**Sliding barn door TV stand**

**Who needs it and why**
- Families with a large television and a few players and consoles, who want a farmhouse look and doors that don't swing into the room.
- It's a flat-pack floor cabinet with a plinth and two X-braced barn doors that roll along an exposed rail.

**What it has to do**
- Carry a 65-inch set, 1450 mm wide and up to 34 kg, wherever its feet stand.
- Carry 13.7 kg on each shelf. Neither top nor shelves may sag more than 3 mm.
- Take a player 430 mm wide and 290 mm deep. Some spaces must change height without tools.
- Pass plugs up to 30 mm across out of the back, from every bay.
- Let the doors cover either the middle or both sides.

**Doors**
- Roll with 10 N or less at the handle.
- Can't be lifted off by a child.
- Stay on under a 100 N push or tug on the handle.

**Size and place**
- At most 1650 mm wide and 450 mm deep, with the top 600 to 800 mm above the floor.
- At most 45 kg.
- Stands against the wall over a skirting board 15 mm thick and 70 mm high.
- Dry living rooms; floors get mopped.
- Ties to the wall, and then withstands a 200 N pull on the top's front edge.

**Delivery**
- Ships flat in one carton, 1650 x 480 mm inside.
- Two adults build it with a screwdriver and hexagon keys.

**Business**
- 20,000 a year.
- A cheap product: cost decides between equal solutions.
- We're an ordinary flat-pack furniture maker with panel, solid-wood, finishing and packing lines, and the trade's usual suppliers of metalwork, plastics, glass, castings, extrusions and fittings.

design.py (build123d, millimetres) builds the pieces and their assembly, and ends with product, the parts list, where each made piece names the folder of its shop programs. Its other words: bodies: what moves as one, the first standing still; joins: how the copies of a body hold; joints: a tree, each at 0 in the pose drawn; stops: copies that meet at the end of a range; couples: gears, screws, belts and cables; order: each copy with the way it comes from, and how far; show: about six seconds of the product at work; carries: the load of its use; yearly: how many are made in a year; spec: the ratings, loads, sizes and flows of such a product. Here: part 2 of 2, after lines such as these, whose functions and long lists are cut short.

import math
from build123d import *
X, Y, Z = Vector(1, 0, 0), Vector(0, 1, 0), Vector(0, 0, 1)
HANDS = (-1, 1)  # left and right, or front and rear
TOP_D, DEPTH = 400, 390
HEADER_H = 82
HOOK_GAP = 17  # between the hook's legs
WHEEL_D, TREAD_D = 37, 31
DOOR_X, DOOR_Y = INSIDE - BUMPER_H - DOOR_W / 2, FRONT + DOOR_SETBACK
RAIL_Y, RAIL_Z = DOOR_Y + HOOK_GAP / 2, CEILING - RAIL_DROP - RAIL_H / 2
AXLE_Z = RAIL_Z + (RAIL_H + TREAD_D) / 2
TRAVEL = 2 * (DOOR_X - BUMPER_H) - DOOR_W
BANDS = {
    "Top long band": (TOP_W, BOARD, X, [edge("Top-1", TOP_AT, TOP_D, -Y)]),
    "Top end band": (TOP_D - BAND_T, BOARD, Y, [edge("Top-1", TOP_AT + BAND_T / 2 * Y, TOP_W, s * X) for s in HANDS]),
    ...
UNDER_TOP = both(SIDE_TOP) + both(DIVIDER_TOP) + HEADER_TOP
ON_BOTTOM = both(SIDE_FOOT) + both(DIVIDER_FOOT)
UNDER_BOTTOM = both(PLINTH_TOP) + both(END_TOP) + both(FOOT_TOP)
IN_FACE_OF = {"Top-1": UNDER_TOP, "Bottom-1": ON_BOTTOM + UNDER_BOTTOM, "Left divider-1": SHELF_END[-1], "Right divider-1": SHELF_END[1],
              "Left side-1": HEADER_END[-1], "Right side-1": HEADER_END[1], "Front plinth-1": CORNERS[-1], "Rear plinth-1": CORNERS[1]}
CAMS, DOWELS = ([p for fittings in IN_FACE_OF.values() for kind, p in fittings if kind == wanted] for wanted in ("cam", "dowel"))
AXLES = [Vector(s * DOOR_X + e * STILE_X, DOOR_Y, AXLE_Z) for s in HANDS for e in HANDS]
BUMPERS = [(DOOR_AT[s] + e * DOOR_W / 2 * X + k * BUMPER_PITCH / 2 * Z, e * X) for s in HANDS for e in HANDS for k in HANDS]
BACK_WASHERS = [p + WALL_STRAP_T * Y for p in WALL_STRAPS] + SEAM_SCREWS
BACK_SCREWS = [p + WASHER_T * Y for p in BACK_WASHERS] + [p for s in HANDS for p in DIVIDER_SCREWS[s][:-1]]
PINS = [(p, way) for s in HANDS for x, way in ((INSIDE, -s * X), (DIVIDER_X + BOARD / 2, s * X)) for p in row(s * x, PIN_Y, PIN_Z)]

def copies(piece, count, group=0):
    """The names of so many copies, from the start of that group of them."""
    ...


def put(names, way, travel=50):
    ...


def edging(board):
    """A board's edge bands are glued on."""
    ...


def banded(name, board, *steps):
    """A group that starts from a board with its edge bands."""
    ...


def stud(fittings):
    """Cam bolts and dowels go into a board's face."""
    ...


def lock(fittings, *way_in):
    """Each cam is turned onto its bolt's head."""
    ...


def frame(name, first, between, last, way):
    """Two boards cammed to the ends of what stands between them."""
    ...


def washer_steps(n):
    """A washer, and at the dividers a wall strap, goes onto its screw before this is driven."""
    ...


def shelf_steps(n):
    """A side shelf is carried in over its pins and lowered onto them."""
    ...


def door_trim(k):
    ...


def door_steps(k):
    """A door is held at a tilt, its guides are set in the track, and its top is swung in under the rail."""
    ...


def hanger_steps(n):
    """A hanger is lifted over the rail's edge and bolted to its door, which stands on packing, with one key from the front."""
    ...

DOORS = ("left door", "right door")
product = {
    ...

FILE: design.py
    "joins": [
        *[[strip, f"Door slab-{k + 1}", "glue"] for k in range(2) for strip in door_trim(k)],  # trim and bands with polyurethane hot melt
        *[[f"{name}-{k + 1}", board, "glue"] for name, (*_, edges) in BANDS.items() for k, (board, *_) in enumerate(edges)],
        *[[f"Bumper-{k + 1}", f"Door edge band-{k // 2 + 1}", "glue"] for k in range(len(BUMPERS))],
        *[[f"Dowel-{DOWELS.index(p) + 1}", board, "glue"] for board, fittings in IN_FACE_OF.items() for kind, p in fittings if kind == "dowel"],
        ["Track-1", "Bottom-1", "glue"],  # with an elastic glue
        *[[f"Side shelf-{k + 1}", pin, "rests"] for k in range(2) for pin in copies("Shelf pin", 4, k)],
    ],
    "joints": [
        # A door stops at the other door wherever that stands; the range is the one with the other parked
        *[{"name": door, "type": "slide", "on": "carcass", "moves": door, "at": [s * DOOR_X, RAIL_Y, AXLE_Z], "axis": -s * X, "range": [0, TRAVEL]}
          for s, door in zip(HANDS, DOORS)],
        *[{"name": f"wheel {k + 1}", "type": "hinge", "on": DOORS[k // 2], "moves": f"wheel {k + 1}", "at": p + HOOK_GAP / 2 * Y, "axis": Y} for k, p in enumerate(AXLES)],
    ],
    # The wheels travel with the door and roll on the fixed rail
    "couples": [{"follows": f"wheel {k + 1}", "drive": DOORS[k // 2], "between": [f"Wheel-{k + 1}", "Rail-1"], "friction": True,
                 "ratio": -HANDS[k // 2] * 360 / (math.pi * TREAD_D)} for k in range(4)],
    "stops": [
        {"joint": "left door", "at": 0, "between": ["Bumper-1", "Left side-1"]},
        {"joint": "right door", "at": 0, "between": ["Bumper-7", "Right side-1"]},
        {"joint": "left door", "at": TRAVEL, "between": ["Bumper-3", "Bumper-5"]},
        {"joint": "right door", "at": TRAVEL, "between": ["Bumper-5", "Bumper-3"]},
    ],
    "order": [
        {"put": ["Bottom-1"]}, *edging("Bottom-1"), put("Track-1", Z), *stud(ON_BOTTOM),
        banded("centre shelf", "Centre shelf-1"), frame("middle bay", "Left divider-1", "@centre shelf", "Right divider-1", X), put("@middle bay", Z),
        # The rail is bolted on while the header lies flat, with the spacers standing in their seats
        banded("header", "Header-1", put(copies("Insert", 4, 2), Y), put(copies("Rail spacer", 4), -Y), put("Rail-1", -Y), put(copies("Rail bolt", 4), -Y)),
        frame("sides", "Left side-1", "@header", "Right side-1", X), put("@sides", Z, 120),
        put(copies("Carcass screw", 8), -Z), *stud(UNDER_BOTTOM),
        frame("plinth", "Front plinth-1", copies("End plinth", 2), "Rear plinth-1", Y), put("@plinth", -Z),
        put(copies("Centre foot", 2), -Z, 100), *lock(UNDER_BOTTOM), put(copies("Floor glide", 6), -Z), put(copies("Glide screw", 6), -Z),
        put("Back-1", Z, 650), put(copies("Seam strip", 2), Z, 350), put("Back-2", Z, 350),
        put(copies("Back screw", len(BACK_SCREWS))[len(BACK_WASHERS):], Y), *[step for k in range(len(BACK_WASHERS)) for step in washer_steps(k + 1)],
        banded("top", "Top-1", *stud(UNDER_TOP)), put("@top", Z), *lock(UNDER_TOP, -2 * HEADER_H * Z, -DEPTH * Y),
        *[put(f"Shelf pin-{k + 1}", way, 20) for k, (_, way) in enumerate(PINS)], *shelf_steps(1), *shelf_steps(2),
        *door_steps(0), *hanger_steps(1), *hanger_steps(2), *door_steps(1), *hanger_steps(3), *hanger_steps(4),
    ],
    "show": [
        {"move": {"left door": TRAVEL / 2, "right door": TRAVEL / 2}, "seconds": 1.6},
        {"move": {"left door": TRAVEL, "right door": 0}, "seconds": 1.6},
        {"move": {"left door": 0}, "seconds": 2.6},
    ],
    "carries": [{"on": ["Top-1"], "newtons": 334}, *[{"on": [shelf], "newtons": 134} for shelf in ("Centre shelf-1", "Side shelf-1", "Side shelf-2")]],
    "spec": {"size": [1500, 400, 711], "grams": 41600},
}
